**Kick-off: folding crop-spraying quadcopter**

Our farm-machinery dealers want a battery quadcopter that sprays small, wet or terraced plots where a tractor cannot go. They sell it to spraying contractors and repair it themselves, often at the field's edge. We plan 2,000 a year.

**Work**
- Carries 10 L (10 kg) of spray liquid and can empty it in under 4 minutes.
- Dry mass 15 kg with battery, so 25 kg at take-off, the limit of our customers' operating permits.
- Hovers at full load on 3.4 kW, and for at least 8 minutes on 80% of a charge.
- Full thrust at least 1.7 times the take-off weight, for gusts and turns.

**Size**
- No more than 2.05 m across the turning rotors, in either direction.
- Folded, with tank and battery aboard, it fits a space 1.05 m wide, 0.80 m long and 0.65 m high in a pickup.

**What it must fit**
- Our existing field pack: 44.4 V, 16 Ah, 4.3 kg, 165 × 90 mm in plan and 196 mm high over its handle. A contact nose 60 mm wide projects 20 mm from one long side, with its contacts facing down. Each short side has a recess 57 mm wide and 1.8 mm deep, and a shoulder 180 mm above the base.
- Standard flat-fan spray tips to ISO 8169, with a 15 mm flange and 8 mm flats.

**Handling and repair**
- One person folds it, and changes tank and battery, without tools.
- A dealer changes a complete motor with hex keys, without opening the body.

**Environment**
- Outdoors up to 40 °C, in sunlight, dust and its own spray. It is rinsed down every day.

**Cost**
- Factory cost below US$1,600 without the pack, with tooling spread over three years. Contractors compare us with knapsack crews, so this matters as much as the mass.

Processes and suppliers are open. Please come back with a layout, the load cases behind it, and a plain statement of any target that you cannot meet.

# The design

**What 25 kg in the air asks of each rotor**

At 25 kg each rotor holds up 61 N in hover. A thrust of 1.7 times the weight makes that 104 N. I size the structure and drive for 125 N at each rotor, which leaves room for mass growth. That force, at the end of an arm, is the main load case.

The pack holds 44.4 × 16 = 710 Wh. 80% of that at 3.4 kW lasts 10 minutes.

**Rotor size: hover power against motor torque**

A 774 mm rotor sweeps 0.47 m². Its ideal hover power is 61.3^1.5 / √(2 × 1.225 × 0.47) = 447 W, or 1.79 kW for four. The 3.4 kW then allows an overall efficiency of 53%, which is realistic. At the same efficiency, 600 mm rotors would need 4.4 kW.

Larger rotors would fit the span limit, but the torque for a given thrust grows with the diameter. At 1,000 mm it would be 29% higher, which means heavier motors.

The rotor axes form a 1,050 mm square, which leaves 276 mm between discs.

Each rotor has a bought frameless outrunner, driven directly. It gives 5 N m at 125 N of thrust, so hover at 25 kg takes 61.3 × 5 / 125 = 2.45 N m, against 2.5 N m rated. Two 6901 bearings carry the shaft.

**Tank and pack, each with its own way out**

Putting the pack over the tank would centre both. However, the tank's body ends 513 mm above the ground, so the pack would reach 709 mm, beyond the 650 mm limit. It would also have to come off before every tank change.

I stand the pack upright ahead of the tank, and both lift straight out past quarter-turn catches. The tank's middle lies 30 mm behind the rotor centre, so emptying it moves the balance little, and the rotors can trim that.

The tank is blow-moulded HDPE with a 1.8 mm wall and its handle in one piece. It rests by its shoulders on rubber pads.

**Two thin plates instead of one thick one**

A rear arm brings 125 × 0.465 = 58 N m to its first frame screw. One 3.04 mm aluminium plate, bending over a 100 mm width, would see 58,000 / 154 = 377 MPa, above the yield of 6061-T6.

I split the same metal into a 1.52 mm floor and deck, 45 mm apart. They take the moment as a couple of about 1.25 kN. Both are laser cut, and screwed to box rails sawn from one extrusion.

The plates stop short of each other beside the tank, where the side rails alone carry up to 65 N m. At a screw hole that gives 36 MPa, and up to three times that at its edge, where fatigue is still to be worked out.

**A fold joint without play**

A plain hinge with a latch would take the arm's moment through its 20 mm high tongue: 53 N m / 20 mm = 2.7 kN, in a slot that needs clearance to fold. Any play there lets the rotor tilt.

So the hinge only guides the arm, and a hand-turned sleeve locks it. The sleeve screws onto the frame's fitting and wedges on a cone of the arm's socket, whose side slopes by 10°. Thread and cone lie about 40 mm apart, so the cone bears 125 × 407 / 40 = 1.3 kN.

The sleeve backs off in 4.5 turns of 4 mm pitch. Its 20 saw teeth and a spring leaf limit loosening to 4 / 20 = 0.2 mm. Disc springs on the hinge bolt give about 3 N m of friction. A folded arm on a 10° slope needs about 1.2 N m.

The arms are 35 × 31 mm carbon tubes. Where the front tube leaves its socket it sees 125 × 307 / 1,619 = 24 MPa. Aluminium of the same section would also hold, but would add 0.3 kg over four arms.

**Blades that straighten themselves**

Each blade turns on a steel bush between a cast hub and a top plate. At full speed it pulls with an estimated 1.7 kN, which both sides of the bush share. Flat washers guide the root, and an O-ring gives it friction. The blades are glass-filled nylon, moulded in two hands.

**Spray under the rotors**

A fixed boom with the same 1,050 mm nozzle spacing would exceed the folded width. One nozzle hangs under each motor instead and folds with its arm.

Four tips at 0.76 L/min pass 3.04 L/min. One 5 L/min diaphragm pump feeds them all, and a spring-loaded diaphragm at each nozzle stops dripping. One pump also costs less than a pair.

**Where the cost target decides the process**

Milling the arm fittings from solid would need no dies, but would take long machine time on thousands of pieces a year. I die-cast them in A380 and machine the threads, seats and holes. Each root, turned over, serves left and right, and all four arms share socket, motor base and clamp cap.

Canopies are moulded ASA, which stands sunlight without paint. Leg sockets, bay walls and lock sleeves are glass-filled nylon. The shaft and rotor cap are turned, because they set the rotor's run-out. Flat seals are die-cut.

Stators, magnet rings, speed controllers, pump, avionics and push-in hose fittings are bought.

**Current, slack and water**

Full throttle takes 5 × 419 / 0.85 / 44.4 = 55 A a motor, 222 A in all. The battery socket takes 150 A steady and 300 A peak. Three leads a pole share the current on the way to the distribution board.

Motor leads run inside rails, roots and tubes. The hinge lies 21.5 mm beside them, so a 130° fold draws 21.5 × 2.27 = 49 mm. A coil in each tube holds 80 mm of slack, and a tied rubber bush in each root keeps the pull off the plugs.

The power bay is closed by its own walls, lid, bushes and foam, and drains through two one-way valves. Each speed controller sits in its motor base, above a finned cover in the rotor's wash. Hoses run outside, clipped under the frame and arms.

**Building and repairing it**

The floors take rails, roots, leads and electrics before the decks close them. Legs, pump and arms follow, then avionics and canopies, and the propellers last. Each propeller is balanced and changed as a unit on four screws.

A motor comes off with four clamp screws and one locating screw. Its leads part at a plug in the tube's end, and its hose at a push-in fitting.

**Check against the brief**

- Liquid: the tank holds 10 L (about 7.8 L below its bend and 2.9 L from there to 474 mm) and the rotors can lift it, but not within the permit (see mass). Emptied in 3.3 minutes if the pump holds 2.8 bar at the tips, to be tested.
- Mass: missed. I estimate 17.2 kg dry and 27.2 kg at take-off. Within the permit it can lift only 7.8 L. Unless the dry mass comes down, the tank must therefore shrink before release to what the weighed aircraft leaves under 25 kg, which should also bring hover back to about 3.4 kW and 2.45 N m, both to be measured. Is 7.8 L a flight enough for your contractors, or should we pay for taking 2.2 kg out of frame and arms?
- Hover power: missed at that mass, 3.4 × (27.2 / 25)^1.5 = 3.9 kW.
- Hover time: about 8.8 minutes, to be tested.
- Thrust: 500 / 267 = 1.87 times the weight, to be tested on a bench.
- Span: 1.050 + 0.774 = 1.82 m of 2.05 m, met.
- Folded: about 0.92 × 0.68 × 0.58 m, within 1.05 × 0.80 × 0.65 m, met.
- Pack and spray tips: the pack is 161.4 mm between its recesses, for guides 162 mm apart; the tip's 15 mm flange has a 15.2 mm seat and its 8 mm flats an 8.2 mm slot. Both met.
- Folding and changing tank or pack without tools: sleeves, catches and hose coupling work by hand, but whether one person can free a tight sleeve is to be tried.
- Motor change with hex keys: five screws, a plug and a hose, all outside the body, met.
- Heat, sunlight, dust, spray and rinsing: to be tested.
- Factory cost: not costed. Quotes, with tooling spread over 6,000 aircraft, must show less than US$1,600 before release. Shared castings, moulded parts and the single pump serve it.

Weak spots: at 27.2 kg, hover takes 2.7 N m, above the motor's rating until about 1.7 L is sprayed, so the mass must come down as above or the motor must grow, and winding temperature needs a test. The 60 A motor plugs have little margin over 55 A: unless they stay within their rated temperature at full throttle in 40 °C, larger ones are needed. The blade roots and hub plate need a test under pull and lift together. The legs have yet to be calculated for a hard landing. With four rotors, losing one motor brings the aircraft down, so the motor outputs have no fuses of their own. It could fall on someone, so the flight controller must be set to stop the other rotors when one fails, and to keep the aircraft inside a boundary that the contractor sets and clears of people. Its distance from anyone outside is worked out from speed and height above the lowest terrace, and both settings must still be tried over empty ground before release; that distance may leave a strip unsprayed. The model doesn't have the smaller tank yet.

design.py (build123d, millimetres) builds the pieces and their assembly, and ends with product, the parts list, where each made piece names the folder of its shop programs. Its other words: bodies: what moves as one, the first standing still; joins: how the copies of a body hold; joints: a tree, each at 0 in the pose drawn; stops: copies that meet at the end of a range; cables: drawn only; order: each copy with the way it comes from, and how far; show: about six seconds of the product at work; bends: pressed aside as the other moves; yearly: how many are made in a year; spec: the ratings, loads, sizes and flows of such a product; drives: what moves each axis; tools: tool points with their payload; balances: it walks, flies, swims or balances. Part 1 of 5:

FILE: design.py
"""Ten-litre folding crop-spraying quadcopter. The nose points to -y; arms are numbered front left, front right, rear left, rear right."""

import functools
import math

from build123d import *


# Layout
MOTOR_XY = 525  # the rotor axes stand at the corners of a square
ARM_Z = 412
FRONT_SWEEP, REAR_SWEEP = 32, 45  # of the arms, from the cross axis
FRONT_REACH, REAR_REACH = 426, 360  # fold pivot to rotor axis
FRONT_FOLD, REAR_FOLD = 115, 130
ROTOR_POSE = (120, 60, 54, 129)
ROTOR_HAND = (1, -1, -1, 1)  # 1 turns anticlockwise, seen from above
M3_CLEAR, M4_CLEAR, M5_CLEAR = 3.4, 4.5, 5.5
RELIEFS = {1.5: 2.65, 2: 3.15, 3: 5}  # by pitch: the groove that a thread runs out in; caps and necks are chased after moulding
CLINCH_HOLE, STANDOFF_HOLE = 5.4, 4.2

# Frame: two floors and two decks on side and cross rails
PLATE = 1.52
RAIL_W, RAIL_H, RAIL_WALL = 19, 45, 1.2
BEAD_W, TOP_BEAD, SIDE_BEAD = 7, 4.5, 3.2  # beads inside rails and roots take the M4 and M3 threads
RAIL_X, RAIL_FRONT, RAIL_REAR = 158, -262, 142
FRAME_X = RAIL_X + RAIL_W / 2
FLOOR_TOP, DECK_UNDER = ARM_Z - RAIL_H / 2, ARM_Z + RAIL_H / 2
FLOOR_UNDER, DECK_TOP = FLOOR_TOP - PLATE, DECK_UNDER + PLATE
CROSS_L, CROSS_SCREW_X, CROSS_FRONT_Y, CROSS_REAR_Y = 210, 85, -319, 282
FRONT_RAIL_SCREWS, REAR_RAIL_SCREWS = (-254, -216, -192, -150, -95, -75, -56), (-2, 30, 62, 108, 128)
RAIL_WINDOW_D, RAIL_WINDOW_Y, RAIL_ACCESS_D = 25, -233, 8.5  # the leads go in by the window, the lug screw by the access hole
LUG, LUG_THREAD, LUG_Y = (12, 9), 8.5, FRONT_RAIL_SCREWS[0]  # of each front root, screwed to the rail's inner wall
LUG_X, LUG_DRILLED = RAIL_X - RAIL_W / 2 - LUG[0] / 2, LUG_THREAD + 1.2  # drilled to the full diameter, without the point
EAR_T, EAR_H, EAR_END, EAR_SCREWS = 3, 28, 115, (120, 130)  # of each rear root, screwed to the rail's outer wall
PIP_D, PIP_H, PIP_Y = 4.9, 1.4, 9.5  # cast on the roots: they locate floor and deck, and back up the screws in shear
PIP_HOLE, PIP_SLOT = 5.1, 5.9  # a root's outer pip stands in a hole, its inner one in a slot that points at that hole
WALL_T, WALL_DRAFT, WALL_BOSS_D, WALL_PILOT, WALL_CLEAR = 2.5, 0.5, 7.6, 2.8, 3.9  # the walls that shut both bays
FRONT_WALL_Y, REAR_WALL_Y, WALL_SCREW_X = -163.6, 122, (45, 22, 134)  # screws: inner at the front, inner at the rear, outer
CORNER_SEAL_X, CORNER_SEAL_T, CORNER_SEAL_REACH = -50, 6, 41.5  # along the front root: foam between it and the cross rail
FRONT_PLATE = [(129, CROSS_FRONT_Y - RAIL_W / 2), (FRAME_X, -261), (FRAME_X, -46.5), (84, -46.5), (84, -142)]  # right half
REAR_PLATE = [(131.5, 108.5), (131.5, -12), (FRAME_X, -12), (FRAME_X, 138), (216, 186.5), (107.5, 295)]
PLATE_CORNER = 3
FRONT_WINDOW = (150, 96)  # the plugs of the distribution board are reached through it
REAR_WINDOW_D, REAR_WINDOW_AT = 40, (104, 180)
GROMMET_HOLE, GROMMET_AT = 14, (105, 174)

# Seals of the power bay, and what guards and grips the leads
RAIL_CAP_T, RAIL_CAP_SUNK, RAIL_CAP_SQUEEZE = 12, 1.5, 0.7  # closed-cell foam in each side rail's mouth; it also shuts the access hole
WINDOW_BORE, WINDOW_FLANGE = 19, (31, 2)  # the grommet in each rail's window
BUSH_SQUEEZE, BUSH_FLANGE, BUSH_WALL, RAIL_BUSH_L, ROOT_BUSH_L = 0.3, 1.5, 1.6, 3.5, 10  # rubber bushes shut the rails' rear ends and all four roots
SPOUT_D, SPOUT_L, TIE_SQUEEZE = 13, 7, 0.6  # a tie draws each root bush's spout onto the leads: the fold's pull ends there, not on the plugs
ARM_LEADS = [(4, 2.5, -1.5), (4, -2.5, -1.5), (2.5, 0, 3)]  # plus, minus and pulse: diameter, left, up
RAIL_LEADS = [(3.5, 0, -6), (3.2, 2.6, 6), (2.5, -2.6, 6)]  # the lanes under and over them in a side rail
LID_T, LID_LAP, LID_SKIRT, LID_BEAD, WINDOW_CORNER = 1.3, 3.5, 4.5, 0.6, 10  # a soft lid snaps into the front deck's window; the board's lamp shows through it
DRAIN_YS = (-280, -179)  # one-way valves in the front floor, ahead of the board and behind it
LINER_X, LINER_L, LINER_D, LINER_WALL, LINER_FUNNEL = 68, 58, 23.6, 1, 9  # keeps the leads off the rivets' set ends

# Legs
LEG_D, LEG_WALL, LEG_BEND = 19.05, 1.2, 57
LEG_X, LEG_Y, LEG_HALF_SPAN = 138, 9, 213  # the upright ends
LEG_KNEE_Z, SKID_X, SKID_HALF_L = 331, 234, 346
SKID_SLEEVE_D, SKID_SLEEVE_L, SKID_SLEEVE_Y = 25, 50, 212
SKID_Z, SKID_SLEEVE = SKID_SLEEVE_D / 2, (SKID_SLEEVE_D, LEG_D - 1, SKID_SLEEVE_L)
LEG_FLANGE, LEG_SCREWS = (52, 36, 5), (40, 24)
LEG_BOSS_D, LEG_WEB = 9, 2.2  # of the block that ties floor and deck over each leg
LEG_SOCKET_D, LEG_SOCKET_L, LEG_BOLT_DROP = 27, 38, 22
LEG_TOP = FLOOR_UNDER - 3

# Arm hinge: x runs out along the arm from the pivot, +y is the side that it folds to
ROOT_HALF_W, ROOT_FLAT, ROOT_SIDE_H = 22, 14, 15
ROOT_WALL_SIDE, ROOT_WALL_TOP, ROOT_BORE, ROOT_SPLIT = 1.8, 1.8, 38, -9
FRONT_ROOT_L, REAR_ROOT_L = 80, 160
FRONT_ROOT_SCREWS, REAR_ROOT_SCREWS = (-28, -48, -68), (-105, -117, -129, -141, -153)
PAWL_SCREW, REAR_HEAD_SCREW = -3, -32
ROOT_COLLAR_D, ROOT_COLLAR_X, ROOT_THREAD_X = 53, (4.2, 7.6), 12
PIVOT_Y, PIVOT_BOSS_D, PIVOT_HOLE = 21.5, 13.5, 5.1
FOLD_BUSH, FOLD_WASHER, FOLD_WASHER_SUNK = (8, PIVOT_HOLE, 13), (12, 5.3, 0.5), 0.28  # the bush slides in one ear, and clamps tongue and washer against the other
FOLD_SPRING = (10, 5.2, 2.6)  # five nested disc springs under the nut, 1.6 kN: 3 N m of friction keep a folded arm in place
LOCK_D, LOCK_CORE, LOCK_PITCH, LOCK_GROOVE, LOCK_PLAY, LOCK_RELIEF_W, LOCK_TURNS = 48, 44.8, 4, 2.15, 0.2, 6, 4.5  # square thread 48 x 4, whose crests centre the sleeve
LOCK_START = 9.3  # of the root's groove, so that both thin ends of the thread run out in the tongue's slot
JOINT_X, JOINT_VEE = 26, 4  # the faces meet in a shallow vee, which keys them
TONGUE_H, TONGUE_IN, TONGUE_OUT, EYE_R, HEEL_X, SLOT_PLAY = 20, 8, 19.5, 6, 7.5, 0.15
FOLD_STOP, FOLD_STOP_H = [(0, 21), (0, 27), (-11, 27), (-20, 21)], 25  # the heel lands on it
BARREL_D, BARREL_END, SOCKET_THROUGH = 43.6, 65, 31
CONE_L = 10  # the barrel ends in a cone, on which the sleeve wedges without play: thread and cone take the arm's moment as a couple
COLLAR_D, COLLAR_END, RIVET_X, RIVET_HOLE, RIVET_SINK = 40, 119, (80, 110), 3.3, 7.1
COLLAR_GROOVES, COLLAR_GROOVE = (87, 103, 115), (1.1, 0.4)
ORING_X, ORING_BORE, ORING_CORD, ORING_GROOVE_W = 52, 40, 2.5, 3.3
TAKE_UP = 3  # between the tight sleeve and the root's shoulder: it follows 1.1 mm of the cone's diameter, of which boring, swell, stretch and creep use 0.5
SLEEVE_X, SLEEVE_L, SLEEVE_THREAD_L = ROOT_COLLAR_X[1] + TAKE_UP, 58, 19
SLEEVE_START = LOCK_START - LOCK_PITCH / 2 - SLEEVE_X  # of the sleeve's groove, from its mouth
SLEEVE_BODY, SLEEVE_BORE, SLEEVE_MOUTH = (52.4, 50.6), (45, 44), 40.5
ORING_LEAD_IN_D, ORING_LEAD_IN_L = 45.6, 2.5  # from the sleeve's relief into its bore, which rides onto the O-ring at every unfolding
SLEEVE_RIBS, SLEEVE_RIB_H, SLEEVE_RIB_W, SLEEVE_RIB_L = 12, 1.2, 8, 46
RATCHET_TEETH, RATCHET_H, RATCHET_GAP, RATCHET_LAND = 20, 1.2, 4.4, 0.9  # saw teeth round the sleeve's mouth: it backs off 0.2 mm at most
RATCHET_LEAD_IN, RATCHET_L, RATCHET_RING = 4.5, 12.5, 1.5
PAWL_T, PAWL_W, PAWL_TONGUE_W, PAWL_EYE_D, PAWL_PLAY = 0.38, 6, 4, 9, 0.3  # a leaf on each root, guided by a notch in the collar; the thumb lifts its tip to undo the sleeve
PAWL_KNEE, PAWL_NECK, PAWL_HEEL, PAWL_TIP_L = 1.9, (7.3, 9.3), 18.4, 6  # along the arm: where it rises, narrows and turns up
PAWL_ANGLE, PAWL_BEND, PAWL_FREE = 40, 2, 2  # free, it is bent 2 degrees further: it presses with 1.6 N, and bears 650 MPa on a tooth
TUBE_D, TUBE_BORE, TUBE_START, TUBE_GLUE = 35, 31, 34, 0.1
CLIP_X, CLIP_W, CLIP_WALL, HOSE_DROP = (158, 141), 7, 2, 29  # from the pivot: front, rear
CLIP_BORE = TUBE_D - 1  # stretched on
CLIP_GROOVE = (2.5, 0.4)  # round its ring

# Power unit: z from the arm's axis, x out along the arm
MOTOR_D, MOTOR_TOP = 88, 43
BASE_TOP, BASE_BOTTOM, BASE_FLOOR, BASE_WALL = 4, -17, 3, 2
SPLIT, CLAMP_GAP = 0.1, 1.2  # the saddle's face lies under the axis; the ears stay open by 0.6 at the worst tolerances, so the screws (0.8 N m, 900 N each) always grip: 25 N m of roll
SADDLE_X, SADDLE_WALL, TUBE_END = (-100, -46), 3, -48
CLAMP_SCREWS_X, CLAMP_SCREW_Y, CLAMP_BOSS_D, CLAMP_EAR_H, CLAMP_BOSS_H = (-92, -81), 23.5, 10, 5.5, 6.5
CLAMP_RIB_T, CLAMP_RIB_H = 2.4, 14  # between the screws, it carries the ear's moment into the shell
LOCATOR_X, LOCATOR_BOSS, LOCATOR_HOLE = -73, (9, 2.5), 4.2  # a screw in the cap stands in the tube's hole: it sets the rotor's axis upright, and backs up the clamp
LEAD_HOLE, LEAD_HOLE_Z = (18, 12.5), -7.5  # the arm plug passes through it
PHASE_HOLE, PHASE_HOLE_X = (25, 10.5), -24.5
PHASE_D, PHASE_YS = 3.5, (-6, 0, 6)  # 14 AWG
PHASE_PLUG, PHASE_GRIP = (20, 7), 8  # the speed controller plugs onto it from below
ARM_PLUG, ARM_PLUG_X = (34, 16, 11), -85
TOWER_D, TOWER_TOP, TOWER_FOOT_D, TOWER_LIP_D = 32, 35.5, 35, 21
BEARING_BORE, BEARING_D, BEARING_W, BEARING_Z = 12, 24, 6, (2, 26)  # 6901-2RS C3, pressed into an N7 bore
JOURNAL_D, PRELOAD_GAP = 11.99, 1  # the g6 shaft slides through the inner rings, and a wave washer under the cap preloads them
SPACER_D, SPACER_L = 23.812, BEARING_Z[1] - BEARING_Z[0] - BEARING_W  # between the outer rings
SHAFT_SPACER = (14.287, 12.2, SPACER_L - 0.3)  # between the inner rings, short of them by more than both bearings' play, so that the preload runs through the balls
BORE_CLIP_D, BORE_CLIP_T, SHAFT_CLIP_D, SHAFT_CLIP_T = 25.2, 1.2, 11.5, 1  # DIN 472 and DIN 471
STATOR_D, STATOR_H, STATOR_Z, STATOR_SLOTS, COIL_END = 81, 20, 11, 36, 3.5
RING_Z, RING_WALL, MAGNETS, MAGNET_T = 6, 1.4, 42, 1.7
CAP_RIM, CAP_SPIGOT, CAP_NOSE_D, CAP_BORE = 4.5, 2, 15.6, 11.97
CAP_NOSE_Z = BEARING_Z[1] + BEARING_W + PRELOAD_GAP
VENTS, VENT_W, VENT_R, VENT_ROOF = 12, 11.113, 29.5, 2  # a centrifugal fan under the cap: air comes in below the magnet ring, rises through the stator and leaves at the rim
SHAFT_HEAD_D, SHAFT_HEAD_H, SHAFT_END, SHAFT_BORE, SHAFT_BORE_L = 16, 2.5, -1, 7, 38
ESC_D, ESC_Z, ESC_T, ESC_SCREW_R = 66, -3, 11, 26
COVER_T, COVER_SCREW_R, COVER_COLLAR_D, GASKET_T = 1.8, 38.2, 5, 1
FINS, FIN_PITCH, FIN_T, FIN_R, FIN_H = 14, 22.5, 1.8, (14, 38), 5  # the cover is the speed controller's heat sink: 16 W warm it by 25 K in the rotor's wash
LAMP, LAMP_X, LAMP_DROP = (22, 16, 18), -40, 1.5  # the clear lamp under each motor
LAMP_STEM_D, LAMP_STEM_X = 5, -37  # sealed into the cover
THERMAL_PAD_D, THERMAL_PAD_T, PEDESTAL_D = 60, 1, 62
GASKET_D, GASKET_BORE = MOTOR_D - 0.4, ESC_D - 1.2
COVER_TOP = BASE_BOTTOM - 0.8 * GASKET_T
PEDESTAL_H = ESC_Z - ESC_T - 0.8 * THERMAL_PAD_T - COVER_TOP

# Propeller
HUB_L, HUB_W, HUB_CORNER, HUB_T, HUB_BOSS_H, HUB_SCREWS = 96, 26, 10.5, 4, 9.6, (18, 38)
BLADE_PIVOT, BLADE_ROOT_T, BLADE_NECK, BLADE_FOLD = 26, 6, 16, 90
BLADE_WASHER_D, BLADE_WASHER_T, BLADE_BUSH_D, HUB_PLATE_T = 22, 0.5, 8, 3.04
BLADE_RING_GAP, BLADE_RING_ROOM = 1.9, 14.4  # each root lies between two flat washers; an O-ring, sunk in the boss, only gives it friction
BLADE_FLOAT = 0.3  # end play between the milled seat and the plate: root (0.1), washers (0.1), milling (0.05) and swell (0.03) never use it up
BLADE_GATE = (5.4, 4)  # on a flat at the heel, two thirds as deep as the root, which packs through it; the weld line falls on the eye's unloaded side
BLADE_Z = HUB_BOSS_H + BLADE_RING_GAP + BLADE_ROOT_T / 2
HUB_H = BLADE_Z + BLADE_ROOT_T / 2 + BLADE_WASHER_T
HUB_SEAT = BLADE_Z - BLADE_ROOT_T / 2 - BLADE_FLOAT - BLADE_WASHER_T
BUSH_SUNK = 1.5  # the bush stands in counterbores of hub and plate, which carry the blade's pull in double shear
BLADE_BUSH = (BLADE_BUSH_D - 0.06, 5.2, HUB_H - HUB_BOSS_H + 2 * BUSH_SUNK)  # outside, bore, length
BLADE_ROWS = [  # radius, leading edge, trailing edge, rise, pitch angle, thickness, thickness at the edges
    (41, 12, -12, 0, 0, 5.2, 2.8), (62, 14, -14, 0, 4, 4.8, 1.9), (85, 19, -21, 1, 14, 4.6, 1.2), (110, 23, -29, 1, 19, 4.4, 0.9),
    (135, 24, -29, 2, 18, 4.3, 0.9), (160, 24, -28, 3, 17, 4.2, 0.9), (185, 23.5, -26.5, 4, 16, 4, 0.9), (210, 23, -25, 5, 15, 3.8, 0.9),
    (235, 22, -23, 6, 14, 3.6, 0.9), (260, 21, -21, 7, 13, 3.3, 0.9), (285, 19, -19, 8, 12, 3, 0.9), (310, 17, -17, 9, 11, 2.7, 0.9),
    (335, 15, -15, 10, 10, 2.4, 0.9), (360, 12, -13, 11, 9, 2, 0.9), (378, 9.5, -11, 11.7, 8, 1.7, 0.9), (387, 4.5, -6, 12, 8, 1.4, 0.9)]
FOIL = [(0, 0), (0.06, 0.5), (0.17, 0.87), (0.35, 1), (0.6, 0.8), (0.85, 0.36), (1, 0)]  # along the chord, share of the thickness

# Drop rod and nozzle
ROD_D, ROD_BORE, ROD_TOP, ROD_L, ROD_TIE_Z = 14.287, 10.487, -50, 113, 12
ROD_SLOT_W, ROD_SLOT_L, ROD_SLOT_DROP = 7.938, 30, 50  # the hose goes in here
SPIGOT_L, BOOT_D, BOOT_BORE, BOOT_L, BOOT_TIE_Z = 22, 20, 13.5, 55, (12, 43)
NIPPLE_THREAD, NIPPLE_PITCH, NIPPLE_END_L, NIPPLE_COLLAR_L, NIPPLE_BORE = 12, 1.5, 9, 9, 3  # M12 x 1.5
NIPPLE_FLATS = 14.287
STUD_THREAD, STUD_THREAD_L, STUD_D, STUD_L = 5, 4, 9.8, 17  # M5 push-in fitting: its collet holds the 6 mm hose, and lets it turn as the rod is screwed on
NOZZLE_Z = ROD_TOP - ROD_L - NIPPLE_COLLAR_L - 19  # axis of the anti-drip valve
NOZZLE_PITCH, INLET_SEAL = 1.5, (10.2, 4, 2)
INLET_L = NIPPLE_END_L + 0.8 * INLET_SEAL[2]
NOZZLE_D, NOZZLE_TOP, NOZZLE_BOTTOM, NOZZLE_FLANGE_D, NOZZLE_FLANGE_Z = 17, 19, -30.5, 30, -21
VALVE_D, VALVE_L, VALVE_THREAD_L, VALVE_ROOM_D, VALVE_SEAT_D, VALVE_BORE = 22, 27, 9, 16, 8, 4  # M22 x 1.5, inside
DIAPHRAGM_D, DIAPHRAGM_T, DIAPHRAGM_SQUEEZE = 20, 1, 0.15
KNOB_D, KNOB_L, KNOB_FLUTES = 30, 21, 10
PLUNGER_D, PLUNGER_T, PLUNGER_STEM_D, VALVE_LIFT = 14.5, 2, 6, 1.5
SPRING_D, SPRING_WIRE, SPRING_COILS, SPRING_FITTED, SPRING_FREE = 8, 0.7, 4, 8, 14  # 8 N: opens at 0.5 bar
KNOB_ROOM = PLUNGER_T + SPRING_FITTED
TIP_SPIGOT_D, TIP_CAP_D, TIP_CAP_L, TIP_FLANGE_D, TIP_FLANGE_T, TIP_D, TIP_L = 18, 26, 16, 15, 2, 12, 12  # tip to ISO 8169
TIP_FLATS, TIP_PLAY = 8, 0.2  # the cap's slot keys the tip's flats, which lie along its fan
BAYONET_D, BAYONET_W, BAYONET_H, BAYONET_LEDGE, BAYONET_DETENT = 23, 6, 3.5, 3, 0.3  # two lugs: the cap stops after a quarter turn, behind a detent, with the fan across the track
BAYONET_SHUT, BAYONET_TURN = 28, 90  # where the lugs stand in the shut cap, from the middle of its windows
TIP_CAP_Z = NOZZLE_FLANGE_Z - 1
TIP_SEAL_T, TIP_SEAL_SQUEEZE = 3, 0.5
TIP_SEAL = (TIP_SPIGOT_D + 0.7, 11, TIP_SEAL_T)  # outside, bore, thickness: it stays in the cap

# Canopies: each facet is given by three of its points, for the right half
SHELL, SHELL_EDGE = 2.2, 5
NOSE_Y, NOSE_REAR = -340, -165
NOSE_FACETS = [
    [(0, NOSE_Y, 384), (99, NOSE_Y, 384), (0, -337, 464)], [(0, -337, 465), (99, -337, 465), (0, NOSE_REAR, 477)],
    [(127, NOSE_Y, 384), (170, -271, 384), (126, -339, 440)], [(170, -271, 384), (172, NOSE_REAR, 384), (170, -271, 440)],
    [(172, NOSE_REAR, 457), (153, NOSE_REAR, 472), (170, -271, 447)], [(153, NOSE_REAR, 472), (130, NOSE_REAR, 477), (124, -337, 463)],
    [(122, -337, 464), (139, -319, 442), (170, -255, 449)]]
NOSE_RIM = [(0, NOSE_Y, 386), (99, NOSE_Y, 386), (0, NOSE_REAR, 383)]
NOSE_TAB, NOSE_TAB_X = (18, 4), 94  # under the rim, either side of the recess
CHANNEL_FACETS = [[(0, -337, 461), (9, -337, 461), (0, NOSE_REAR, 466)], [(57, NOSE_REAR, 466), (88, NOSE_REAR, 477), (84, -337, 461)]]
RECESS_Y = CROSS_FRONT_Y - RAIL_W / 2 - SHELL
RECESS_FACETS = [[(0, RECESS_Y, 384), (9, RECESS_Y, 384), (0, RECESS_Y, 430)], [(0, RECESS_Y, 429), (9, RECESS_Y, 429), (0, -339, 436)],
                 [(76, RECESS_Y, 384), (82, NOSE_Y, 384), (76, RECESS_Y, 430)]]
NOSE_WINDOW = (137, 440, -266)  # round the arm root: inner edge, top, rear edge
NOSE_SCREW_X, NOSE_SIDE_SCREW_Y, LENS_HOLE = 55, -180, 9
TAIL_Y, TAIL_RIM, TAIL_TOP = 136, 388, 479
TAIL_FACETS = [  # behind the wings
    [(0, TAIL_Y, TAIL_RIM), (9, TAIL_Y, TAIL_RIM), (0, 138, 470)], [(0, 300, TAIL_RIM), (9, 300, TAIL_RIM), (0, 298, 470)],
    [(0, 0, TAIL_TOP), (9, 0, TAIL_TOP), (0, 9, TAIL_TOP)], [(0, 298, 450), (9, 298, 450), (0, 266, TAIL_TOP)],
    [(0, 138, 468), (9, 138, 468), (0, 150, TAIL_TOP)], [(175, TAIL_Y, TAIL_RIM), (226, 187, TAIL_RIM), (225, 188, 455)],
    [(226, 187, TAIL_RIM), (113, 300, TAIL_RIM), (225, 186, 455)], [(224, 188, 457), (186, 225, 457), (130, 190, TAIL_TOP)],
    [(186, 225, 457), (112, 298, 448), (95, 255, TAIL_TOP)]]
WELLS, WELL_D = [(60, 168), (60, 250)], 10  # screw wells
SEAL_T, SEAL_GAP = 4, 2.7  # foam, drawn free: each canopy squeezes its seal to the gap
BULKHEAD_Y, BULKHEAD_L, BULKHEAD_WALL = -168, 6, 1.6
BULKHEAD = [(166.9, 0), (166.9, 17.8), (151.1, 30.6), (129, 35.5), (89.2, 35.5), (58.9, 24.7)]  # up from the deck
TAIL_SEAL = (2 * FRAME_X, 10, SEAL_T)

# Tank: y from its parting plane, facets for the rear half
TANK_Y, TANK_WALL, TANK_EDGE, TANK_ROUND, TANK_HALF_T, TANK_BOTTOM, TANK_SEAT = 30, 1.8, 8, 5, 75, 123, 439
TANK_BELLY_X, TANK_BLEND, TANK_KNEE, TANK_BOTTOM_HALF_T = 129, 2, 400, 42
TANK_HEAD_FACETS = [
    [(0, TANK_HALF_T, 440), (9, TANK_HALF_T, 440), (0, TANK_HALF_T, 470)], [(0, 0, TANK_SEAT), (9, 0, TANK_SEAT), (0, TANK_HALF_T, 440.5)],
    [(0, 0, 513), (9, 0, 513), (0, TANK_HALF_T, 511)], [(0, TANK_HALF_T, 474), (9, TANK_HALF_T, 474), (0, 28, 512)],
    [(167, 0, TANK_SEAT), (162, 0, 487), (164, TANK_HALF_T, TANK_SEAT)], [(-167, 0, TANK_SEAT), (-165, 0, 480), (-164, TANK_HALF_T, TANK_SEAT)],
    [(162, 0, 487), (136, 0, 513), (152, TANK_HALF_T, 468)], [(-165, 0, 477), (-114, 0, 513), (-162, TANK_HALF_T, 463)],
    [(165, 55, TANK_SEAT), (145, TANK_HALF_T, TANK_SEAT), (165, 55, 470)], [(-165, 55, TANK_SEAT), (-145, TANK_HALF_T, TANK_SEAT), (-165, 55, 470)]]
TANK_BELLY_FACETS = [
    [(0, TANK_HALF_T, 440), (9, TANK_HALF_T, 440), (0, TANK_HALF_T, 470)], [(0, 0, 466), (9, 0, 466), (0, 9, 466)],
    [(0, TANK_HALF_T, TANK_KNEE), (9, TANK_HALF_T, TANK_KNEE), (0, TANK_BOTTOM_HALF_T, TANK_BOTTOM)], [(0, 0, TANK_BOTTOM), (9, 0, TANK_BOTTOM), (0, TANK_BOTTOM_HALF_T, TANK_BOTTOM + 1)],
    [(TANK_BELLY_X, 0, 0), (TANK_BELLY_X, 0, 9), (TANK_BELLY_X - 1.5, TANK_HALF_T, 0)],
    [(-TANK_BELLY_X, 0, 0), (-TANK_BELLY_X, 0, 9), (1.5 - TANK_BELLY_X, TANK_HALF_T, 0)]]
TANK_FLUTE_FACETS = [[(0, -58, 400), (9, -58, 400), (0, -58, 500)], [(0, -58, 400), (9, -58, 400), (0, -47, 165)], [(42, -58, 480), (48, -75, 480), (24, -58, 165)]]
HANDLE, HANDLE_HALF_T = [(-98, 478), (136, 478), (125, 550), (104, 575), (-40, 575), (-58, 560), (-66, 538), (-98, 516)], 21
HANDLE_EYE, HANDLE_EYE_AT = (142, 36), (25, 521)
FILLER_AT, FILLER_TILT = (-124, 513), 35  # middle of the cap's rim
FILLER_D, FILLER_PITCH, FILLER_L, FILLER_MOUTH, FILLER_BORE, FILLER_BOSS_D = 92, 3, 20, 86, 83, 98  # M92 x 3
FILLER_SEAT, FILLER_FLANGE = -3.5, 3  # both necks are spin-welded on
FILLER_CAP_H, FILLER_CAP_WALL, SEAL_SQUEEZED, VENT_D = 24, 3, 1.6, 6
FILLER_LOBES, FILLER_LOBE_W, FILLER_LOBE_H, FILLER_RIB_W, FILLER_RIB_H = 6, 16, 1.6, 2.4, 3
FILLER_RIBS = [[(43, 0), (20, 0), (8, 9), (0, 9)], [(36, 22), (16, 22), (10, 28), (0, 28)]]  # a quarter of the grip ribs on its top
OUTLET_BOSS_D, OUTLET_Z, OUTLET_D, OUTLET_PITCH, OUTLET_L = 54, 105, 44, 2, 13  # M44 x 2
OUTLET_BORE, SPIGOT_D, SPIGOT_Z, OUTLET_COLLAR_H = 36, 48, 107, 7.5  # the tank's spigot, which the outlet neck fits over
OUTLET_CAP_D, OUTLET_CAP_H, OUTLET_STEM_D, OUTLET_STEM_L, OUTLET_STEM_Z = 50, 26, 10, 41, 20  # barb for the 12 mm suction hose: it carries nothing else, and lies above the cap's bottom
OUTLET_ROOT, OUTLET_BARB, HOSE_CLAMP = (12.4, 28), (10.8, 4), (13.2, 12, 6)  # the barb's thick root and its ridge
OUTLET_CAP_THREAD = OUTLET_L + 0.6
FILLER_SEAL, OUTLET_SEAL = (FILLER_D + 0.2, FILLER_BORE - 1, 2), (OUTLET_D - 2.5, OUTLET_D - 9, 2)  # outside, bore, thickness
FOOT_X, FOOT_W, FOOT_Z, FOOT_WALL = 104, 40, 73, 2
FOOT_L = (66, 92)  # fore and aft, at the tank and at the sole: the full tank stands on a slope of 11 degrees
STAY_X, STAY_W, STAY_PLAY, KEY_DEPTH = 106, 14, 0.2, 5  # four stays on the walls hold the belly; the rear two run in grooves, so that the tank goes in one way only
POCKET_X, POCKET_Y, POCKET_H, POCKET_R = 24, 63, 19, 3  # for the catches

# Battery bay, guides and catches below the canopy
BATTERY_W, BATTERY_T, BATTERY_Y, BATTERY_Z, BATTERY_TOP, BATTERY_HANDLE_Z = 165, 90, -95, 266, 430, 462
CHIN_W, CHIN_L, PLUG_PITCH, PLUG_D, PLUG_L, SOCKET_H, SOCKET_SCREW_X = 60, 20, 30, 6, 14, 20, 37
BAY_X, GUIDE_W, GUIDE_L, GUIDE_H, GUIDE_PIVOT, GUIDE_PEGS, PEG_D = 81, 56, 18, 8.7, 9, 30, 4
LEAD_IN = 5  # on the guides' ends and round the pack's foot
DATA_PIN_D, DATA_PITCH, SOCKET_BOOT = 2, 6, (64, 10.5, 31)  # the boot plugs the notch in the front wall
SOCKET_HEAD, SHROUD_H, SHROUD_PLAY = (54, 14), 8, 0.4  # the pack's shroud comes down over the socket's head
SOCKET_SEAL_T, SOCKET_SEAL_GAP = 4, 2.9  # closed-cell foam round each pin, drawn free: the latched pack squeezes it to the gap
BATTERY_PAD, BATTERY_PAD_X, BATTERY_PAD_GAP = (13, 54, 6), 71, 4.2  # foam, drawn free: it presses the pack up against the catches
CRADLE_Z = BATTERY_Z - BATTERY_PAD_GAP
TANK_GUIDE_X = 70
CATCH_REACH, CATCH_W, CATCH_GRIP_H, CATCH_BUSH, CATCH_SPRING = 18, 17, 15, (8, 4.3, 15), (16, 8.2, 1.5)
CATCH_TAIL, CATCH_TAIL_W, CATCH_RAMP, CATCH_TURN, CATCH_STOP_D = 19, 6, 1.6, 90, 4
CATCH_T = CATCH_BUSH[2] - GUIDE_H - CATCH_SPRING[2]
LEDGE_Z, CHIN_Z = DECK_TOP + GUIDE_H, FLOOR_TOP + SOCKET_H + SOCKET_SEAL_GAP
CATCH_Z = LEDGE_Z + CATCH_SPRING[2]
CRADLE_T, CRADLE_BEND, CRADLE_FLANGE_X, CRADLE_SCREW_X, CRADLE_SCREW_PITCH = 1.52, 1.6, 114, STAY_X, 36
CRADLE_WINDOW_W, CRADLE_WINDOW_EDGE = 32, 16

# Electrics and plumbing
BOARD, BOARD_Y, BOARD_SCREWS, BOARD_T, STANDOFF_L = (84, 84), -228, 74, 2, 8
BOARD_Z = FLOOR_UNDER + STANDOFF_L
BOARD_PLUG_Y = (-16, 14)  # motor plugs, front and rear, from the board's middle
XT60_W, XT60_H, XT60_BODY, XT60_NOSE, XT60_PLUG_L = 15.6, 8.2, 14, 7, 16
XT60_PIN_X, XT60_PITCH, XT60_HOLE = 11.5, 7.2, 2.7
TERMINAL_Y, SIGNAL_X, AUX_AT, LINK_Y = 32, 17, (14, -28), -14  # on the board: battery leads, signal sockets, pump and power module sockets, controller link
TERMINAL_XS, TERMINAL_HOLE, MAIN_LEAD_D = (12, 17.8, 23.6), 4, 5.5  # three 10 AWG leads a pole, soldered through the board
PAD, TANK_PAD, TANK_PAD_X, PAD_CORNER = (46, 32, 3), (34, 80, 3), 149, 3
TANK_PAD_HOLE = 9  # round the heads of the deck screws
AVIONICS = {"Power module": ((54, 40, 14), (82, -186), 0), "Flight controller": ((72, 44, 15), (0, 184), 0), "Satellite unit": ((56, 56, 16), (0, 254), 0),
            "CAN hub": ((54, 40, 12), (90, 232), 90), "Radio receiver": ((60, 38, 14), (-90, 232), 90)}  # size, place, turn
CAMERA, CAMERA_BARREL_D, CAMERA_HOLE, CAMERA_SCREW_X = (24, 20, 24), 12, 12.5, 18
PUMP_Y, PUMP_SCREWS, PUMP_DROP, PUMP_PORT_Y, PUMP_PORT_X = 190, (62, 40), 30, -35, 44
METER_AT, METER_L, METER_SCREW_PITCH = (CROSS_SCREW_X, 212), 56, 40
TEE_ARM, TEE_LUG, TEE_LUG_T, TEE_WASHER = 19, 11, 6, (9, 4.3, 0.8)
POST_FLATS, POST_L, POST_STUD, POST_THREAD = 7, 10, 8, 7  # a steel post is the frame's screw, and clamps metal only; the tee hangs from it on a screw of its own (0.4 N m, 10 MPa)
HOSE_Z = FLOOR_UNDER - POST_L - TEE_LUG_T / 2
OUTLET_TURN, COUPLING_L, COUPLING_GRIP, SUCTION_D = 30, 44, 16, 12
SLACK_X, SLACK_TURNS, SLACK_PITCH, SLACK_SPREAD = 118, 3, 45, 4  # beyond the liner the leads are heat-set to a coil, which draws the slack back out of the closing hinge
SADDLE_YS, SADDLE_REACH, SADDLE_T = (30, -75), 12, 1.5  # hose clips under the side rails, on screws that the frame does not need
ANTENNA_X, ANTENNA_D, ANTENNA_L, ANTENNA_FOOT_T = -76, 8, 84, 2  # along the rear root
REDUCER_L, REDUCER_X, REDUCER_Z, REDUCER_TILT = 36, -114, -49, 20

UP = (Align.CENTER, Align.CENTER, Align.MIN)
DOWN = (Align.CENTER, Align.CENTER, Align.MAX)
FLIP, ALONG = Rot(180, 0, 0), Location(Plane.YZ)


def sin(degrees):
    return math.sin(math.radians(degrees))


def cos(degrees):
    return math.cos(math.radians(degrees))


def tan(degrees):
    return math.tan(math.radians(degrees))


def outline(points, plane=Plane.XY):
    """A face bounded by straight lines."""
    face = Face(Wire.make_polygon([plane.from_local_coords(p) for p in points]))
    return face if face.normal_at().dot(plane.z_dir) > 0 else -face


def turned(points):
    """A solid of revolution about z, from (radius, z) points."""
    return Solid.revolve(outline(points, Plane.XZ), 360, Axis.Z)


def along_x(points):
    """A solid of revolution about x, from (radius, x) points."""
    return Solid.revolve(outline([(x, r) for r, x in points]), 360, Axis.X)


def both_ways(face, half, taper):
    """A flat face in z = 0, drawn out up and down with draft."""
    upper = Solid.extrude_taper(face, (0, 0, half), taper)
    return upper + upper.mirror(Plane.XY)


def sides(points):
    """The points, and their mirror images on the left."""
    return [(side * p[0], *p[1:]) for p in points for side in (-1, 1)]


def whole(half):
    """A symmetric outline from its right half."""
    return [*half, *[(-x, y) for x, y in reversed(half)]]


def faceted(facets, inside, inset=0.0, edge=0.0, flip=(-1, 1, 1)):
    """The convex body round the point inside, bounded by the facets and their mirror images, with its edges rounded to the radius edge."""
    body = Solid.make_box(900, 900, 900, Plane(Vector(inside) - Vector(450, 450, 450)))
    for corners in [*facets, *[[[v * f for v, f in zip(p, flip)] for p in facet] for facet in facets]]:
        a, b, c = map(Vector, corners)
        normal = (b - a).cross(c - a).normalized()
        plane = Plane(a, z_dir=normal if normal.dot(a - Vector(inside)) > 0 else -normal).offset(-(edge or inset))
        if max(plane.to_local_coords(Vector(v)).Z for v in body.vertices()) > 0.01:
            body = body.split(plane, Keep.BOTTOM)
    return body.offset_3d([], edge - inset, kind=Kind.ARC) if edge else body


# Where the arms lie
HEADINGS = (180 + FRONT_SWEEP, -FRONT_SWEEP, 180 - REAR_SWEEP, REAR_SWEEP)
CORNERS = ((-1, -1), (1, -1), (-1, 1), (1, 1))
REACHES = (FRONT_REACH, FRONT_REACH, REAR_REACH, REAR_REACH)
FOLD_SIDES = (-1, 1, 1, -1)
MOTORS = [Pos(x * MOTOR_XY, y * MOTOR_XY, ARM_Z) * Rot(0, 0, heading) for (x, y), heading in zip(CORNERS, HEADINGS)]
ARMS = [motor * Pos(-reach, 0, 0) for motor, reach in zip(MOTORS, REACHES)]
HINGES = [arm * Rot(90 - 90 * side, 0, 0) for arm, side in zip(ARMS, FOLD_SIDES)]


def spot(frame, x=0, y=0, z=0):
    """A point of that frame, in the product."""
    return [round(v, 3) for v in (frame * Pos(x, y, z)).position]


# Hole patterns in the floors and decks
def root_screws(arms, stations):
    return [tuple(spot(arm, x)[:2]) for arm in arms for x in stations]


def pips(stations):
    return [(stations[0], PIP_Y), (stations[-1], -PIP_Y)]


def in_root(k, x, y):
    """A point of the frame's right half, as the root of arm k or of its opposite has it."""
    return tuple((HINGES[k].inverse() * Pos(CORNERS[k][0] * x, y, ARM_Z)).position)[:2]


def grid(centre, pitch):
    return [(centre[0] + i * pitch[0] / 2, centre[1] + j * pitch[1] / 2) for i in (-1, 1) for j in (-1, 1)]


LEG_SOCKETS = sides([(LEG_X, LEG_Y - LEG_HALF_SPAN), (LEG_X, LEG_Y + LEG_HALF_SPAN)])
LEG_HOLES = [hole for centre in LEG_SOCKETS for hole in grid(centre, LEG_SCREWS)]
LEG_THROUGH = [hole for hole in LEG_HOLES if abs(hole[0]) < LEG_X]
LEG_TAPPED = [hole for hole in LEG_HOLES if hole not in LEG_THROUGH]
FRONT_FIXINGS = [*sides([(RAIL_X, y) for y in FRONT_RAIL_SCREWS] + [(CROSS_SCREW_X, CROSS_FRONT_Y), (LUG_X, LUG_Y)]), *root_screws(ARMS[:2], FRONT_ROOT_SCREWS)]
REAR_FIXINGS = [*sides([(RAIL_X, y) for y in REAR_RAIL_SCREWS] + [(CROSS_SCREW_X, CROSS_REAR_Y)]), *root_screws(ARMS[2:], REAR_ROOT_SCREWS)]
FRONT_PIPS, REAR_PIPS = ([[tuple(spot(hinge, *pip)[:2]) for pip in pips(stations)] for hinge in pair] for pair, stations in ((HINGES[:2], FRONT_ROOT_SCREWS), (HINGES[2:], REAR_ROOT_SCREWS)))
FRONT_WALL_HOLES = sides([(WALL_SCREW_X[0], FRONT_WALL_Y), (WALL_SCREW_X[2], FRONT_WALL_Y), (WALL_SCREW_X[2], BATTERY_Y), (STAY_X, FRONT_RAIL_SCREWS[-1])])
REAR_WALL_HOLES = sides([(x, REAR_WALL_Y) for x in WALL_SCREW_X[1:]])
ANTENNA_HOLES = root_screws(ARMS[2:], REAR_ROOT_SCREWS[1:2])
TEE_HOLES = [(CROSS_SCREW_X, CROSS_REAR_Y), *root_screws(ARMS[2:], REAR_ROOT_SCREWS[:1])]
CRADLE_HOLES = grid((0, BATTERY_Y), (2 * CRADLE_SCREW_X, CRADLE_SCREW_PITCH))
PLUG_Y = BATTERY_Y - BATTERY_T / 2 - CHIN_L / 2 - 1
SOCKET_HOLES = sides([(SOCKET_SCREW_X, PLUG_Y)])
PUMP_HOLES = grid((0, PUMP_Y), PUMP_SCREWS)
METER_HOLES = [(METER_AT[0] + side * METER_SCREW_PITCH / 2, METER_AT[1]) for side in (-1, 1)]
BOARD_HOLES = grid((0, BOARD_Y), (BOARD_SCREWS, BOARD_SCREWS))
DRAIN_HOLES = [(0, y) for y in DRAIN_YS]
GUIDES = [*[Pos(side * BAY_X, BATTERY_Y, DECK_TOP) * Rot(0, 0, 90 - 90 * side) for side in (-1, 1)],
          *[Pos(side * TANK_GUIDE_X, TANK_Y + TANK_HALF_T + 0.5, DECK_TOP) * Rot(0, 0, 90) for side in (-1, 1)]]
CATCH_HOLES = [tuple(spot(guide, GUIDE_PIVOT)[:2]) for guide in GUIDES]
PEG_HOLES = [tuple(spot(guide, GUIDE_PIVOT, side * GUIDE_PEGS / 2)[:2]) for guide in GUIDES for side in (-1, 1)]
REAR_FLOOR_NUTS = [*LEG_TAPPED[4:], *PUMP_HOLES, *METER_HOLES]
FRONT_DECK_NUTS, REAR_DECK_NUTS = CATCH_HOLES[:2], [*CATCH_HOLES[2:], *sides(WELLS)]
TANK_PAD_HOLES = [(RAIL_X - TANK_PAD_X, y - TANK_Y) for y in REAR_RAIL_SCREWS[:3]]
FRONT_HOLES = {M4_CLEAR: FRONT_FIXINGS + LEG_THROUGH[:4] + CRADLE_HOLES, WALL_CLEAR: FRONT_WALL_HOLES}  # of floor and deck alike
REAR_HOLES = {M4_CLEAR: REAR_FIXINGS + LEG_THROUGH[4:], WALL_CLEAR: REAR_WALL_HOLES}


# Frame
def plate(half, root_pips, holes, window=None):
    """A floor or deck: root_pips has the outer and inner pip of each root, and holes maps each diameter to its places."""
    with BuildPart() as part:
        with BuildSketch() as flat:
            add(outline(whole(half)))
            fillet(flat.vertices(), PLATE_CORNER)
            for d, places in holes.items():
                with Locations(*places):
                    Circle(d / 2, mode=Mode.SUBTRACT)
            for outer, inner in root_pips:
                with Locations(outer):
                    Circle(PIP_HOLE / 2, mode=Mode.SUBTRACT)
                with Locations(inner):
                    SlotOverall(PIP_SLOT, PIP_HOLE, rotation=math.degrees(math.atan2(outer[1] - inner[1], outer[0] - inner[0])), mode=Mode.SUBTRACT)
            if window:
                with Locations((0, BOARD_Y)):
                    RectangleRounded(*window, WINDOW_CORNER, mode=Mode.SUBTRACT)
        extrude(amount=PLATE)
    return part.part


def make_front_floor():
    return plate(FRONT_PLATE, FRONT_PIPS, {**FRONT_HOLES, M4_CLEAR: FRONT_HOLES[M4_CLEAR] + SOCKET_HOLES, STANDOFF_HOLE: BOARD_HOLES, VENT_D: DRAIN_HOLES})


def make_front_deck():
    notch = [(CHIN_W / 2 + 2, FRONT_PLATE[-1][1]), (CHIN_W / 2 + 2, FRONT_PLATE[-1][1] - CHIN_L)]  # the battery's plug passes here
    return plate(FRONT_PLATE + notch, FRONT_PIPS, {**FRONT_HOLES, CLINCH_HOLE: FRONT_DECK_NUTS, PEG_D + 0.2: PEG_HOLES[:4]}, FRONT_WINDOW)


def make_rear_floor():
    return plate(REAR_PLATE, REAR_PIPS, {**REAR_HOLES, CLINCH_HOLE: REAR_FLOOR_NUTS, GROMMET_HOLE: sides([GROMMET_AT])})


def make_rear_deck():
    return plate(REAR_PLATE, REAR_PIPS, {**REAR_HOLES, CLINCH_HOLE: REAR_DECK_NUTS, PEG_D + 0.2: PEG_HOLES[4:], REAR_WINDOW_D: sides([REAR_WINDOW_AT])})


def rail_section():
    """The extruded box section of all four rails, with a bead in each wall."""
    with BuildSketch() as section:
        RectangleRounded(RAIL_W, RAIL_H, 1)
        RectangleRounded(RAIL_W - 2 * RAIL_WALL, RAIL_H - 2 * RAIL_WALL, 0.8, mode=Mode.SUBTRACT)
        with GridLocations(0, RAIL_H - TOP_BEAD, 1, 2):
            RectangleRounded(BEAD_W, TOP_BEAD, 1)
        with GridLocations(RAIL_W - SIDE_BEAD, 0, 2, 1):
            RectangleRounded(SIDE_BEAD, BEAD_W - 1, 1)
    return section.sketch


def make_side_rail():
    """The right one; turned over, it is the left."""
    with BuildPart() as rail:
        with BuildSketch(Plane.XZ.offset(-RAIL_REAR)):
            add(rail_section())
        extrude(amount=RAIL_REAR - RAIL_FRONT)
        with Locations(*[(0, y) for y in FRONT_RAIL_SCREWS + REAR_RAIL_SCREWS]):
            Cylinder(2, RAIL_H, mode=Mode.SUBTRACT)  # M4
        for side, d, ys in ((-1, RAIL_WINDOW_D, [RAIL_WINDOW_Y]), (-1, M4_CLEAR, [LUG_Y]), (1, RAIL_ACCESS_D, [LUG_Y]), (1, 3, [NOSE_SIDE_SCREW_Y, *EAR_SCREWS])):
            with BuildSketch(Plane.YZ):
                with Locations(*[(y, 0) for y in ys]):
                    Circle(d / 2)
            extrude(amount=side * RAIL_W, mode=Mode.SUBTRACT)
    return rail.part


def make_cross_rail():
    with BuildPart() as rail:
        with BuildSketch(Plane.YZ):
            add(rail_section())
        extrude(amount=CROSS_L / 2, both=True)
        with Locations(*sides([(CROSS_SCREW_X, 0)])):
            Cylinder(2, RAIL_H, mode=Mode.SUBTRACT)  # M4
        with BuildSketch(Plane.XZ):
            Circle(CAMERA_HOLE / 2)
        extrude(amount=RAIL_W, both=True, mode=Mode.SUBTRACT)
        for side, x in ((1, NOSE_SCREW_X), (-1, CAMERA_SCREW_X)):  # each through its own wall only, so that no hole stays open to the bay
            with BuildSketch(Plane.XZ):
                with Locations(*sides([(x, 0)])):
                    Circle(1.5)  # M3
            extrude(amount=side * RAIL_W, mode=Mode.SUBTRACT)
    return rail.part

def bay_wall(y, webs, bosses, bolts, stay):
    """A wall from rail to rail, standing on z = 0. webs: the corners of further walls; stay: height, face and back of the tank's stays."""
    half = RAIL_X - RAIL_W / 2 - 0.1
    with BuildPart() as wall:
        for (x0, y0), (x1, y1) in [((-half, y), (half, y)), *webs]:
            with BuildSketch():
                with Locations(((x0 + x1) / 2, (y0 + y1) / 2)):
                    Rectangle(abs(x1 - x0) or WALL_T, abs(y1 - y0) or WALL_T)
            extrude(amount=RAIL_H, taper=WALL_DRAFT)
        for x, _ in sides([(STAY_X, 0)]):
            for z, face, back in stay:
                with BuildSketch(Plane.XY.offset(z)):
                    with Locations((x, (face + back) / 2)):
                        Rectangle(STAY_W - z / RAIL_H, abs(face - back))
            loft(ruled=True)
        for places, outside, bore in ((bosses, WALL_BOSS_D, WALL_PILOT), (bolts, LEG_BOSS_D + 0.4, M4_CLEAR + 0.2)):
            for place in places:
                with Locations(place):
                    Cone(outside / 2, outside / 2 - RAIL_H * tan(WALL_DRAFT), RAIL_H, align=UP)
                    add(turned([(0, 0), (bore / 2, 0), (bore / 2 - 0.2, RAIL_H / 2), (bore / 2, RAIL_H), (0, RAIL_H)]), mode=Mode.SUBTRACT)
    return wall.part


def socket_notch():
    w, _, h = SOCKET_BOOT
    return Solid.extrude(outline(whole([(w / 2 + 0.35, 0), (w / 2 + 0.05, h + 0.05)]), Plane.XZ.offset(WALL_T - FRONT_WALL_Y)), (0, 2 * WALL_T, 0))


def make_front_wall():
    """Shuts the power bay, bedded in sealant. Its two wings make box beams of floor and deck, carry the battery cradle and end in the tank's front stays."""
    face, knee = TANK_Y - TANK_HALF_T - STAY_PLAY, TANK_KNEE - FLOOR_TOP
    toe = knee * (TANK_HALF_T - TANK_BOTTOM_HALF_T) / (TANK_KNEE - TANK_BOTTOM)  # follows the belly's taper
    webs = [web for s in (-1, 1) for web in (((s * STAY_X, FRONT_WALL_Y), (s * STAY_X, face - 1)), ((s * STAY_X, BATTERY_Y), (s * (RAIL_X - RAIL_W / 2 - 0.1), BATTERY_Y)))]
    with BuildPart() as wall:
        add(bay_wall(FRONT_WALL_Y, webs, FRONT_WALL_HOLES, CRADLE_HOLES, [(0, face + toe, face - 2.6), (knee, face, face - 2.5), (RAIL_H, face - 0.3, face - 2.2)]))
        add(socket_notch(), mode=Mode.SUBTRACT)
    return wall.part


def make_rear_wall():
    """Shuts the avionics bay, bedded in sealant, stiffens the front edges of floor and deck, and carries the tank's rear stays."""
    face = TANK_Y + TANK_HALF_T - KEY_DEPTH + STAY_PLAY
    webs = [((x, face + 1), (x, REAR_WALL_Y)) for x in (-STAY_X, STAY_X)]
    with BuildPart() as wall:
        add(bay_wall(REAR_WALL_Y, webs, REAR_WALL_HOLES, [], [(0, face, face + 2.8), (RAIL_H, face + 0.4, face + 2.4)]))
    return wall.part


def corner_seal_outline():
    """Drawn a little into root, cross rail, floor and deck."""
    half = [(CORNER_SEAL_REACH, RAIL_H / 2 + 1.1), (ROOT_FLAT - 2.1, RAIL_H / 2 + 1.1), (ROOT_HALF_W - 1.4, ROOT_SIDE_H - 0.5)]
    return [*half, *[(x, -y) for x, y in reversed(half)]]


def make_corner_seal():
    with BuildPart() as seal:
        extrude(outline(corner_seal_outline()), amount=CORNER_SEAL_T)
    return seal.part


def rail_room(grown):
    """The corners of a rail's hollow, drawn so far into its walls and beads."""
    w, h, top, side = RAIL_W / 2 - RAIL_WALL + grown, RAIL_H / 2 - RAIL_WALL + grown, RAIL_H / 2 - TOP_BEAD + grown, RAIL_W / 2 - SIDE_BEAD + grown
    across, along = BEAD_W / 2 - grown, (BEAD_W - 1) / 2 - grown
    quarter = [(side, along - 0.5), (w, along + 0.5), (w, h), (across + 0.5, h), (across - 0.5, top)]
    return whole([*[(x, -y) for x, y in reversed(quarter)], *quarter])


def make_rail_cap():
    with BuildPart() as cap:
        extrude(outline(rail_room(RAIL_CAP_SQUEEZE)), amount=RAIL_CAP_T)
    return cap.part


def make_rail_bush():
    """Plugs a side rail's rear end from z = 0 up, and carries each lead over the sawn edge in a hole of its own."""
    with BuildPart() as bush:
        extrude(outline(rail_room(BUSH_SQUEEZE)), amount=RAIL_BUSH_L)
        with BuildSketch():
            RectangleRounded(RAIL_W - 0.6, RAIL_H - 0.6, 1)
        extrude(amount=-BUSH_FLANGE)
        for d, left, up in ARM_LEADS + RAIL_LEADS:
            with Locations((-left, up)):
                Cylinder(d / 2, 4 * RAIL_BUSH_L, mode=Mode.SUBTRACT)
    return bush.part


def lid_section(z, grown):
    with BuildSketch(Plane.XY.offset(z), mode=Mode.PRIVATE) as section:
        RectangleRounded(*(v + 2 * grown for v in FRONT_WINDOW), WINDOW_CORNER + grown)
    return section.sketch.face()


def make_bay_lid():
    """Its flange lies on z = 0. The skirt presses on the window's edge all round, and its bead snaps under the deck."""
    skirt = [(0, BUSH_SQUEEZE), (-PLATE, BUSH_SQUEEZE), (-PLATE - 0.5, BUSH_SQUEEZE + LID_BEAD), (-LID_SKIRT, -0.3)]
    with BuildPart() as lid:
        extrude(lid_section(0, LID_LAP), amount=LID_T)
        loft([lid_section(*row) for row in skirt], ruled=True)
        loft([lid_section(0, -LID_T), lid_section(-LID_SKIRT, 0.1 - LID_T)], mode=Mode.SUBTRACT)
    return lid.part


def leg_corners():
    """The centre line of a leg hoop, from the top of one upright end to the other."""
    front = [(0, -LEG_HALF_SPAN, LEG_TOP), (0, -LEG_HALF_SPAN, LEG_KNEE_Z), (SKID_X - LEG_X, -SKID_HALF_L, SKID_Z)]
    return [*front, *[(x, -y, z) for x, y, z in reversed(front)]]


def make_leg():
    with BuildPart() as leg:
        with BuildLine():
            FilletPolyline(*leg_corners(), radius=LEG_BEND)
        with BuildSketch(Plane(leg_corners()[0], z_dir=(0, 0, -1))):
            Circle(LEG_D / 2)
            Circle(LEG_D / 2 - LEG_WALL, mode=Mode.SUBTRACT)
        sweep()
        with Locations(*[(0, side * LEG_HALF_SPAN, FLOOR_UNDER - LEG_BOLT_DROP) for side in (-1, 1)]):
            Cylinder(M4_CLEAR / 2, 2 * LEG_D, rotation=(90, 0, 0), mode=Mode.SUBTRACT)
    return leg.part


def leg_socket_moulding():
    """Drawn mouth up, flange on z = 0."""
    with BuildPart() as socket:
        with BuildSketch():
            RectangleRounded(*LEG_FLANGE[:2], 6)
        extrude(amount=LEG_FLANGE[2], taper=2)
        Cone(LEG_SOCKET_D / 2 + 0.6, LEG_SOCKET_D / 2 - 0.6, LEG_SOCKET_L, align=UP)
        for side in (-1, 1):  # gussets
            with BuildSketch(Plane.XY.offset(LEG_FLANGE[2])):
                with Locations((side * 17, 0)):
                    Rectangle(16, 3.2)
            with BuildSketch(Plane.XY.offset(LEG_SOCKET_L - 8)):
                with Locations((side * 11, 0)):
                    Rectangle(3, 2.2)
            loft()
        seat, bore = FLOOR_UNDER - LEG_TOP, LEG_D / 2 + 0.05
        add(turned([(0, seat), (bore, seat), (bore + 0.32, LEG_SOCKET_L - 0.6), (bore + 0.9, LEG_SOCKET_L), (0, LEG_SOCKET_L)]), mode=Mode.SUBTRACT)
        with GridLocations(*LEG_SCREWS, 2, 2):
            Cone(M4_CLEAR / 2, M4_CLEAR / 2 + 0.1, LEG_FLANGE[2], align=UP, mode=Mode.SUBTRACT)
    return socket.part


def make_leg_socket():
    with BuildPart() as socket:
        add(leg_socket_moulding())
        with Locations((0, 0, LEG_BOLT_DROP)):
            Cylinder(M4_CLEAR / 2, 2 * LEG_SOCKET_D, rotation=(90, 0, 0), mode=Mode.SUBTRACT)
    return socket.part


def make_leg_block():
    """Stands between floor and deck over a leg socket, so that the two take the leg's moment as a couple. +x is outward."""
    bosses, end = [(-LEG_SCREWS[0] / 2, side * LEG_SCREWS[1] / 2) for side in (-1, 1)], RAIL_X - RAIL_W / 2 - 1 - LEG_X
    with BuildPart() as block:
        with BuildSketch():
            with Locations((end, 0)):
                Rectangle(end - bosses[0][0], LEG_SCREWS[1] + LEG_WEB, align=(Align.MAX, Align.CENTER))
            with Locations((end - LEG_WEB, 0)):
                Rectangle(LEG_SCREWS[0], LEG_SCREWS[1] - LEG_WEB, align=(Align.MAX, Align.CENTER), mode=Mode.SUBTRACT)
            with Locations(*bosses):
                Circle(LEG_BOSS_D / 2)
        extrude(amount=RAIL_H / 2, taper=0.6)
        with Locations(*bosses):
            Cone(2.15, 2.4, RAIL_H / 2, align=UP, mode=Mode.SUBTRACT)
        mirror(about=Plane.XY)
    return block.part


def tube(outside, bore, length):
    with BuildPart() as part:
        with BuildSketch():
            Circle(outside / 2)
            Circle(bore / 2, mode=Mode.SUBTRACT)
        extrude(amount=length)
    return part.part


def make_skid_sleeve():
    return tube(*SKID_SLEEVE)


def make_battery_cradle():
    x, low, high = BAY_X + CRADLE_T / 2, CRADLE_Z - CRADLE_T / 2, FLOOR_UNDER - CRADLE_T / 2
    with BuildPart() as cradle:
        with BuildSketch(Plane.XZ):
            with BuildLine():
                FilletPolyline((-CRADLE_FLANGE_X, high), (-x, high), (-x, low), (x, low), (x, high), (CRADLE_FLANGE_X, high), radius=CRADLE_BEND + CRADLE_T / 2)
            trace(line_width=CRADLE_T)
        extrude(amount=GUIDE_W / 2, both=True)
        with Locations((0, 0, high)), GridLocations(2 * CRADLE_SCREW_X, CRADLE_SCREW_PITCH, 2, 2):
            Cylinder(M4_CLEAR / 2, 2 * CRADLE_T, mode=Mode.SUBTRACT)
        for plane, span in ((Plane.XY.offset(low), 2 * x), (Plane((0, 0, (low + high) / 2), x_dir=(0, 0, 1), z_dir=(1, 0, 0)), high - low)):
            with BuildSketch(plane):
                SlotOverall(span - 2 * CRADLE_WINDOW_EDGE, CRADLE_WINDOW_W)
            extrude(amount=CRADLE_FLANGE_X, both=True, mode=Mode.SUBTRACT)
    return cradle.part


def make_guide():
    """Leads battery or tank into its bay with the face at x = 0, and carries the catch. The post stops the catch's tongue when shut, and its tail when open."""
    end, stop = GUIDE_W / 2, CATCH_STOP_D / 2
    with BuildPart() as guide:
        with BuildSketch():
            with Locations((GUIDE_L / 2, 0)):
                RectangleRounded(GUIDE_L, GUIDE_W, 3)
        extrude(amount=GUIDE_H, taper=6)
        extrude(outline(whole([(end + 1, -1), (end + 1, 1), (end - LEAD_IN - 1.5, GUIDE_H + 1)]), Plane.YZ), amount=GUIDE_L, mode=Mode.INTERSECT)  # lead-ins, fore and aft
        for middle, width, depth in ((GUIDE_PEGS / 2 - 1.4, GUIDE_PEGS / 2, GUIDE_H - 2.2), (end - 6, 6, 3.3)):  # cored from below
            with BuildSketch():
                with Locations(*[(GUIDE_L / 2, side * middle) for side in (-1, 1)]):
                    RectangleRounded(GUIDE_L - 5, width, 1)
            extrude(amount=depth, taper=3, mode=Mode.SUBTRACT)
        with Locations(*[(GUIDE_PIVOT, side * GUIDE_PEGS / 2, -PLATE) for side in (-1, 1)]):
            Cone(PEG_D / 2 - 0.05, PEG_D / 2 + 0.15, GUIDE_H, align=UP)
        with Locations((GUIDE_PIVOT - CATCH_TAIL_W / 2 - stop, CATCH_W / 2 + stop, GUIDE_H)):
            Cone(stop + 0.04, stop - 0.06, CATCH_SPRING[2] + CATCH_T, align=UP)
        with Locations((GUIDE_PIVOT, 0, 0)):
            Cone(CATCH_BUSH[0] / 2 + 0.25, CATCH_BUSH[0] / 2 + 0.1, GUIDE_H, align=UP, mode=Mode.SUBTRACT)
    return guide.part
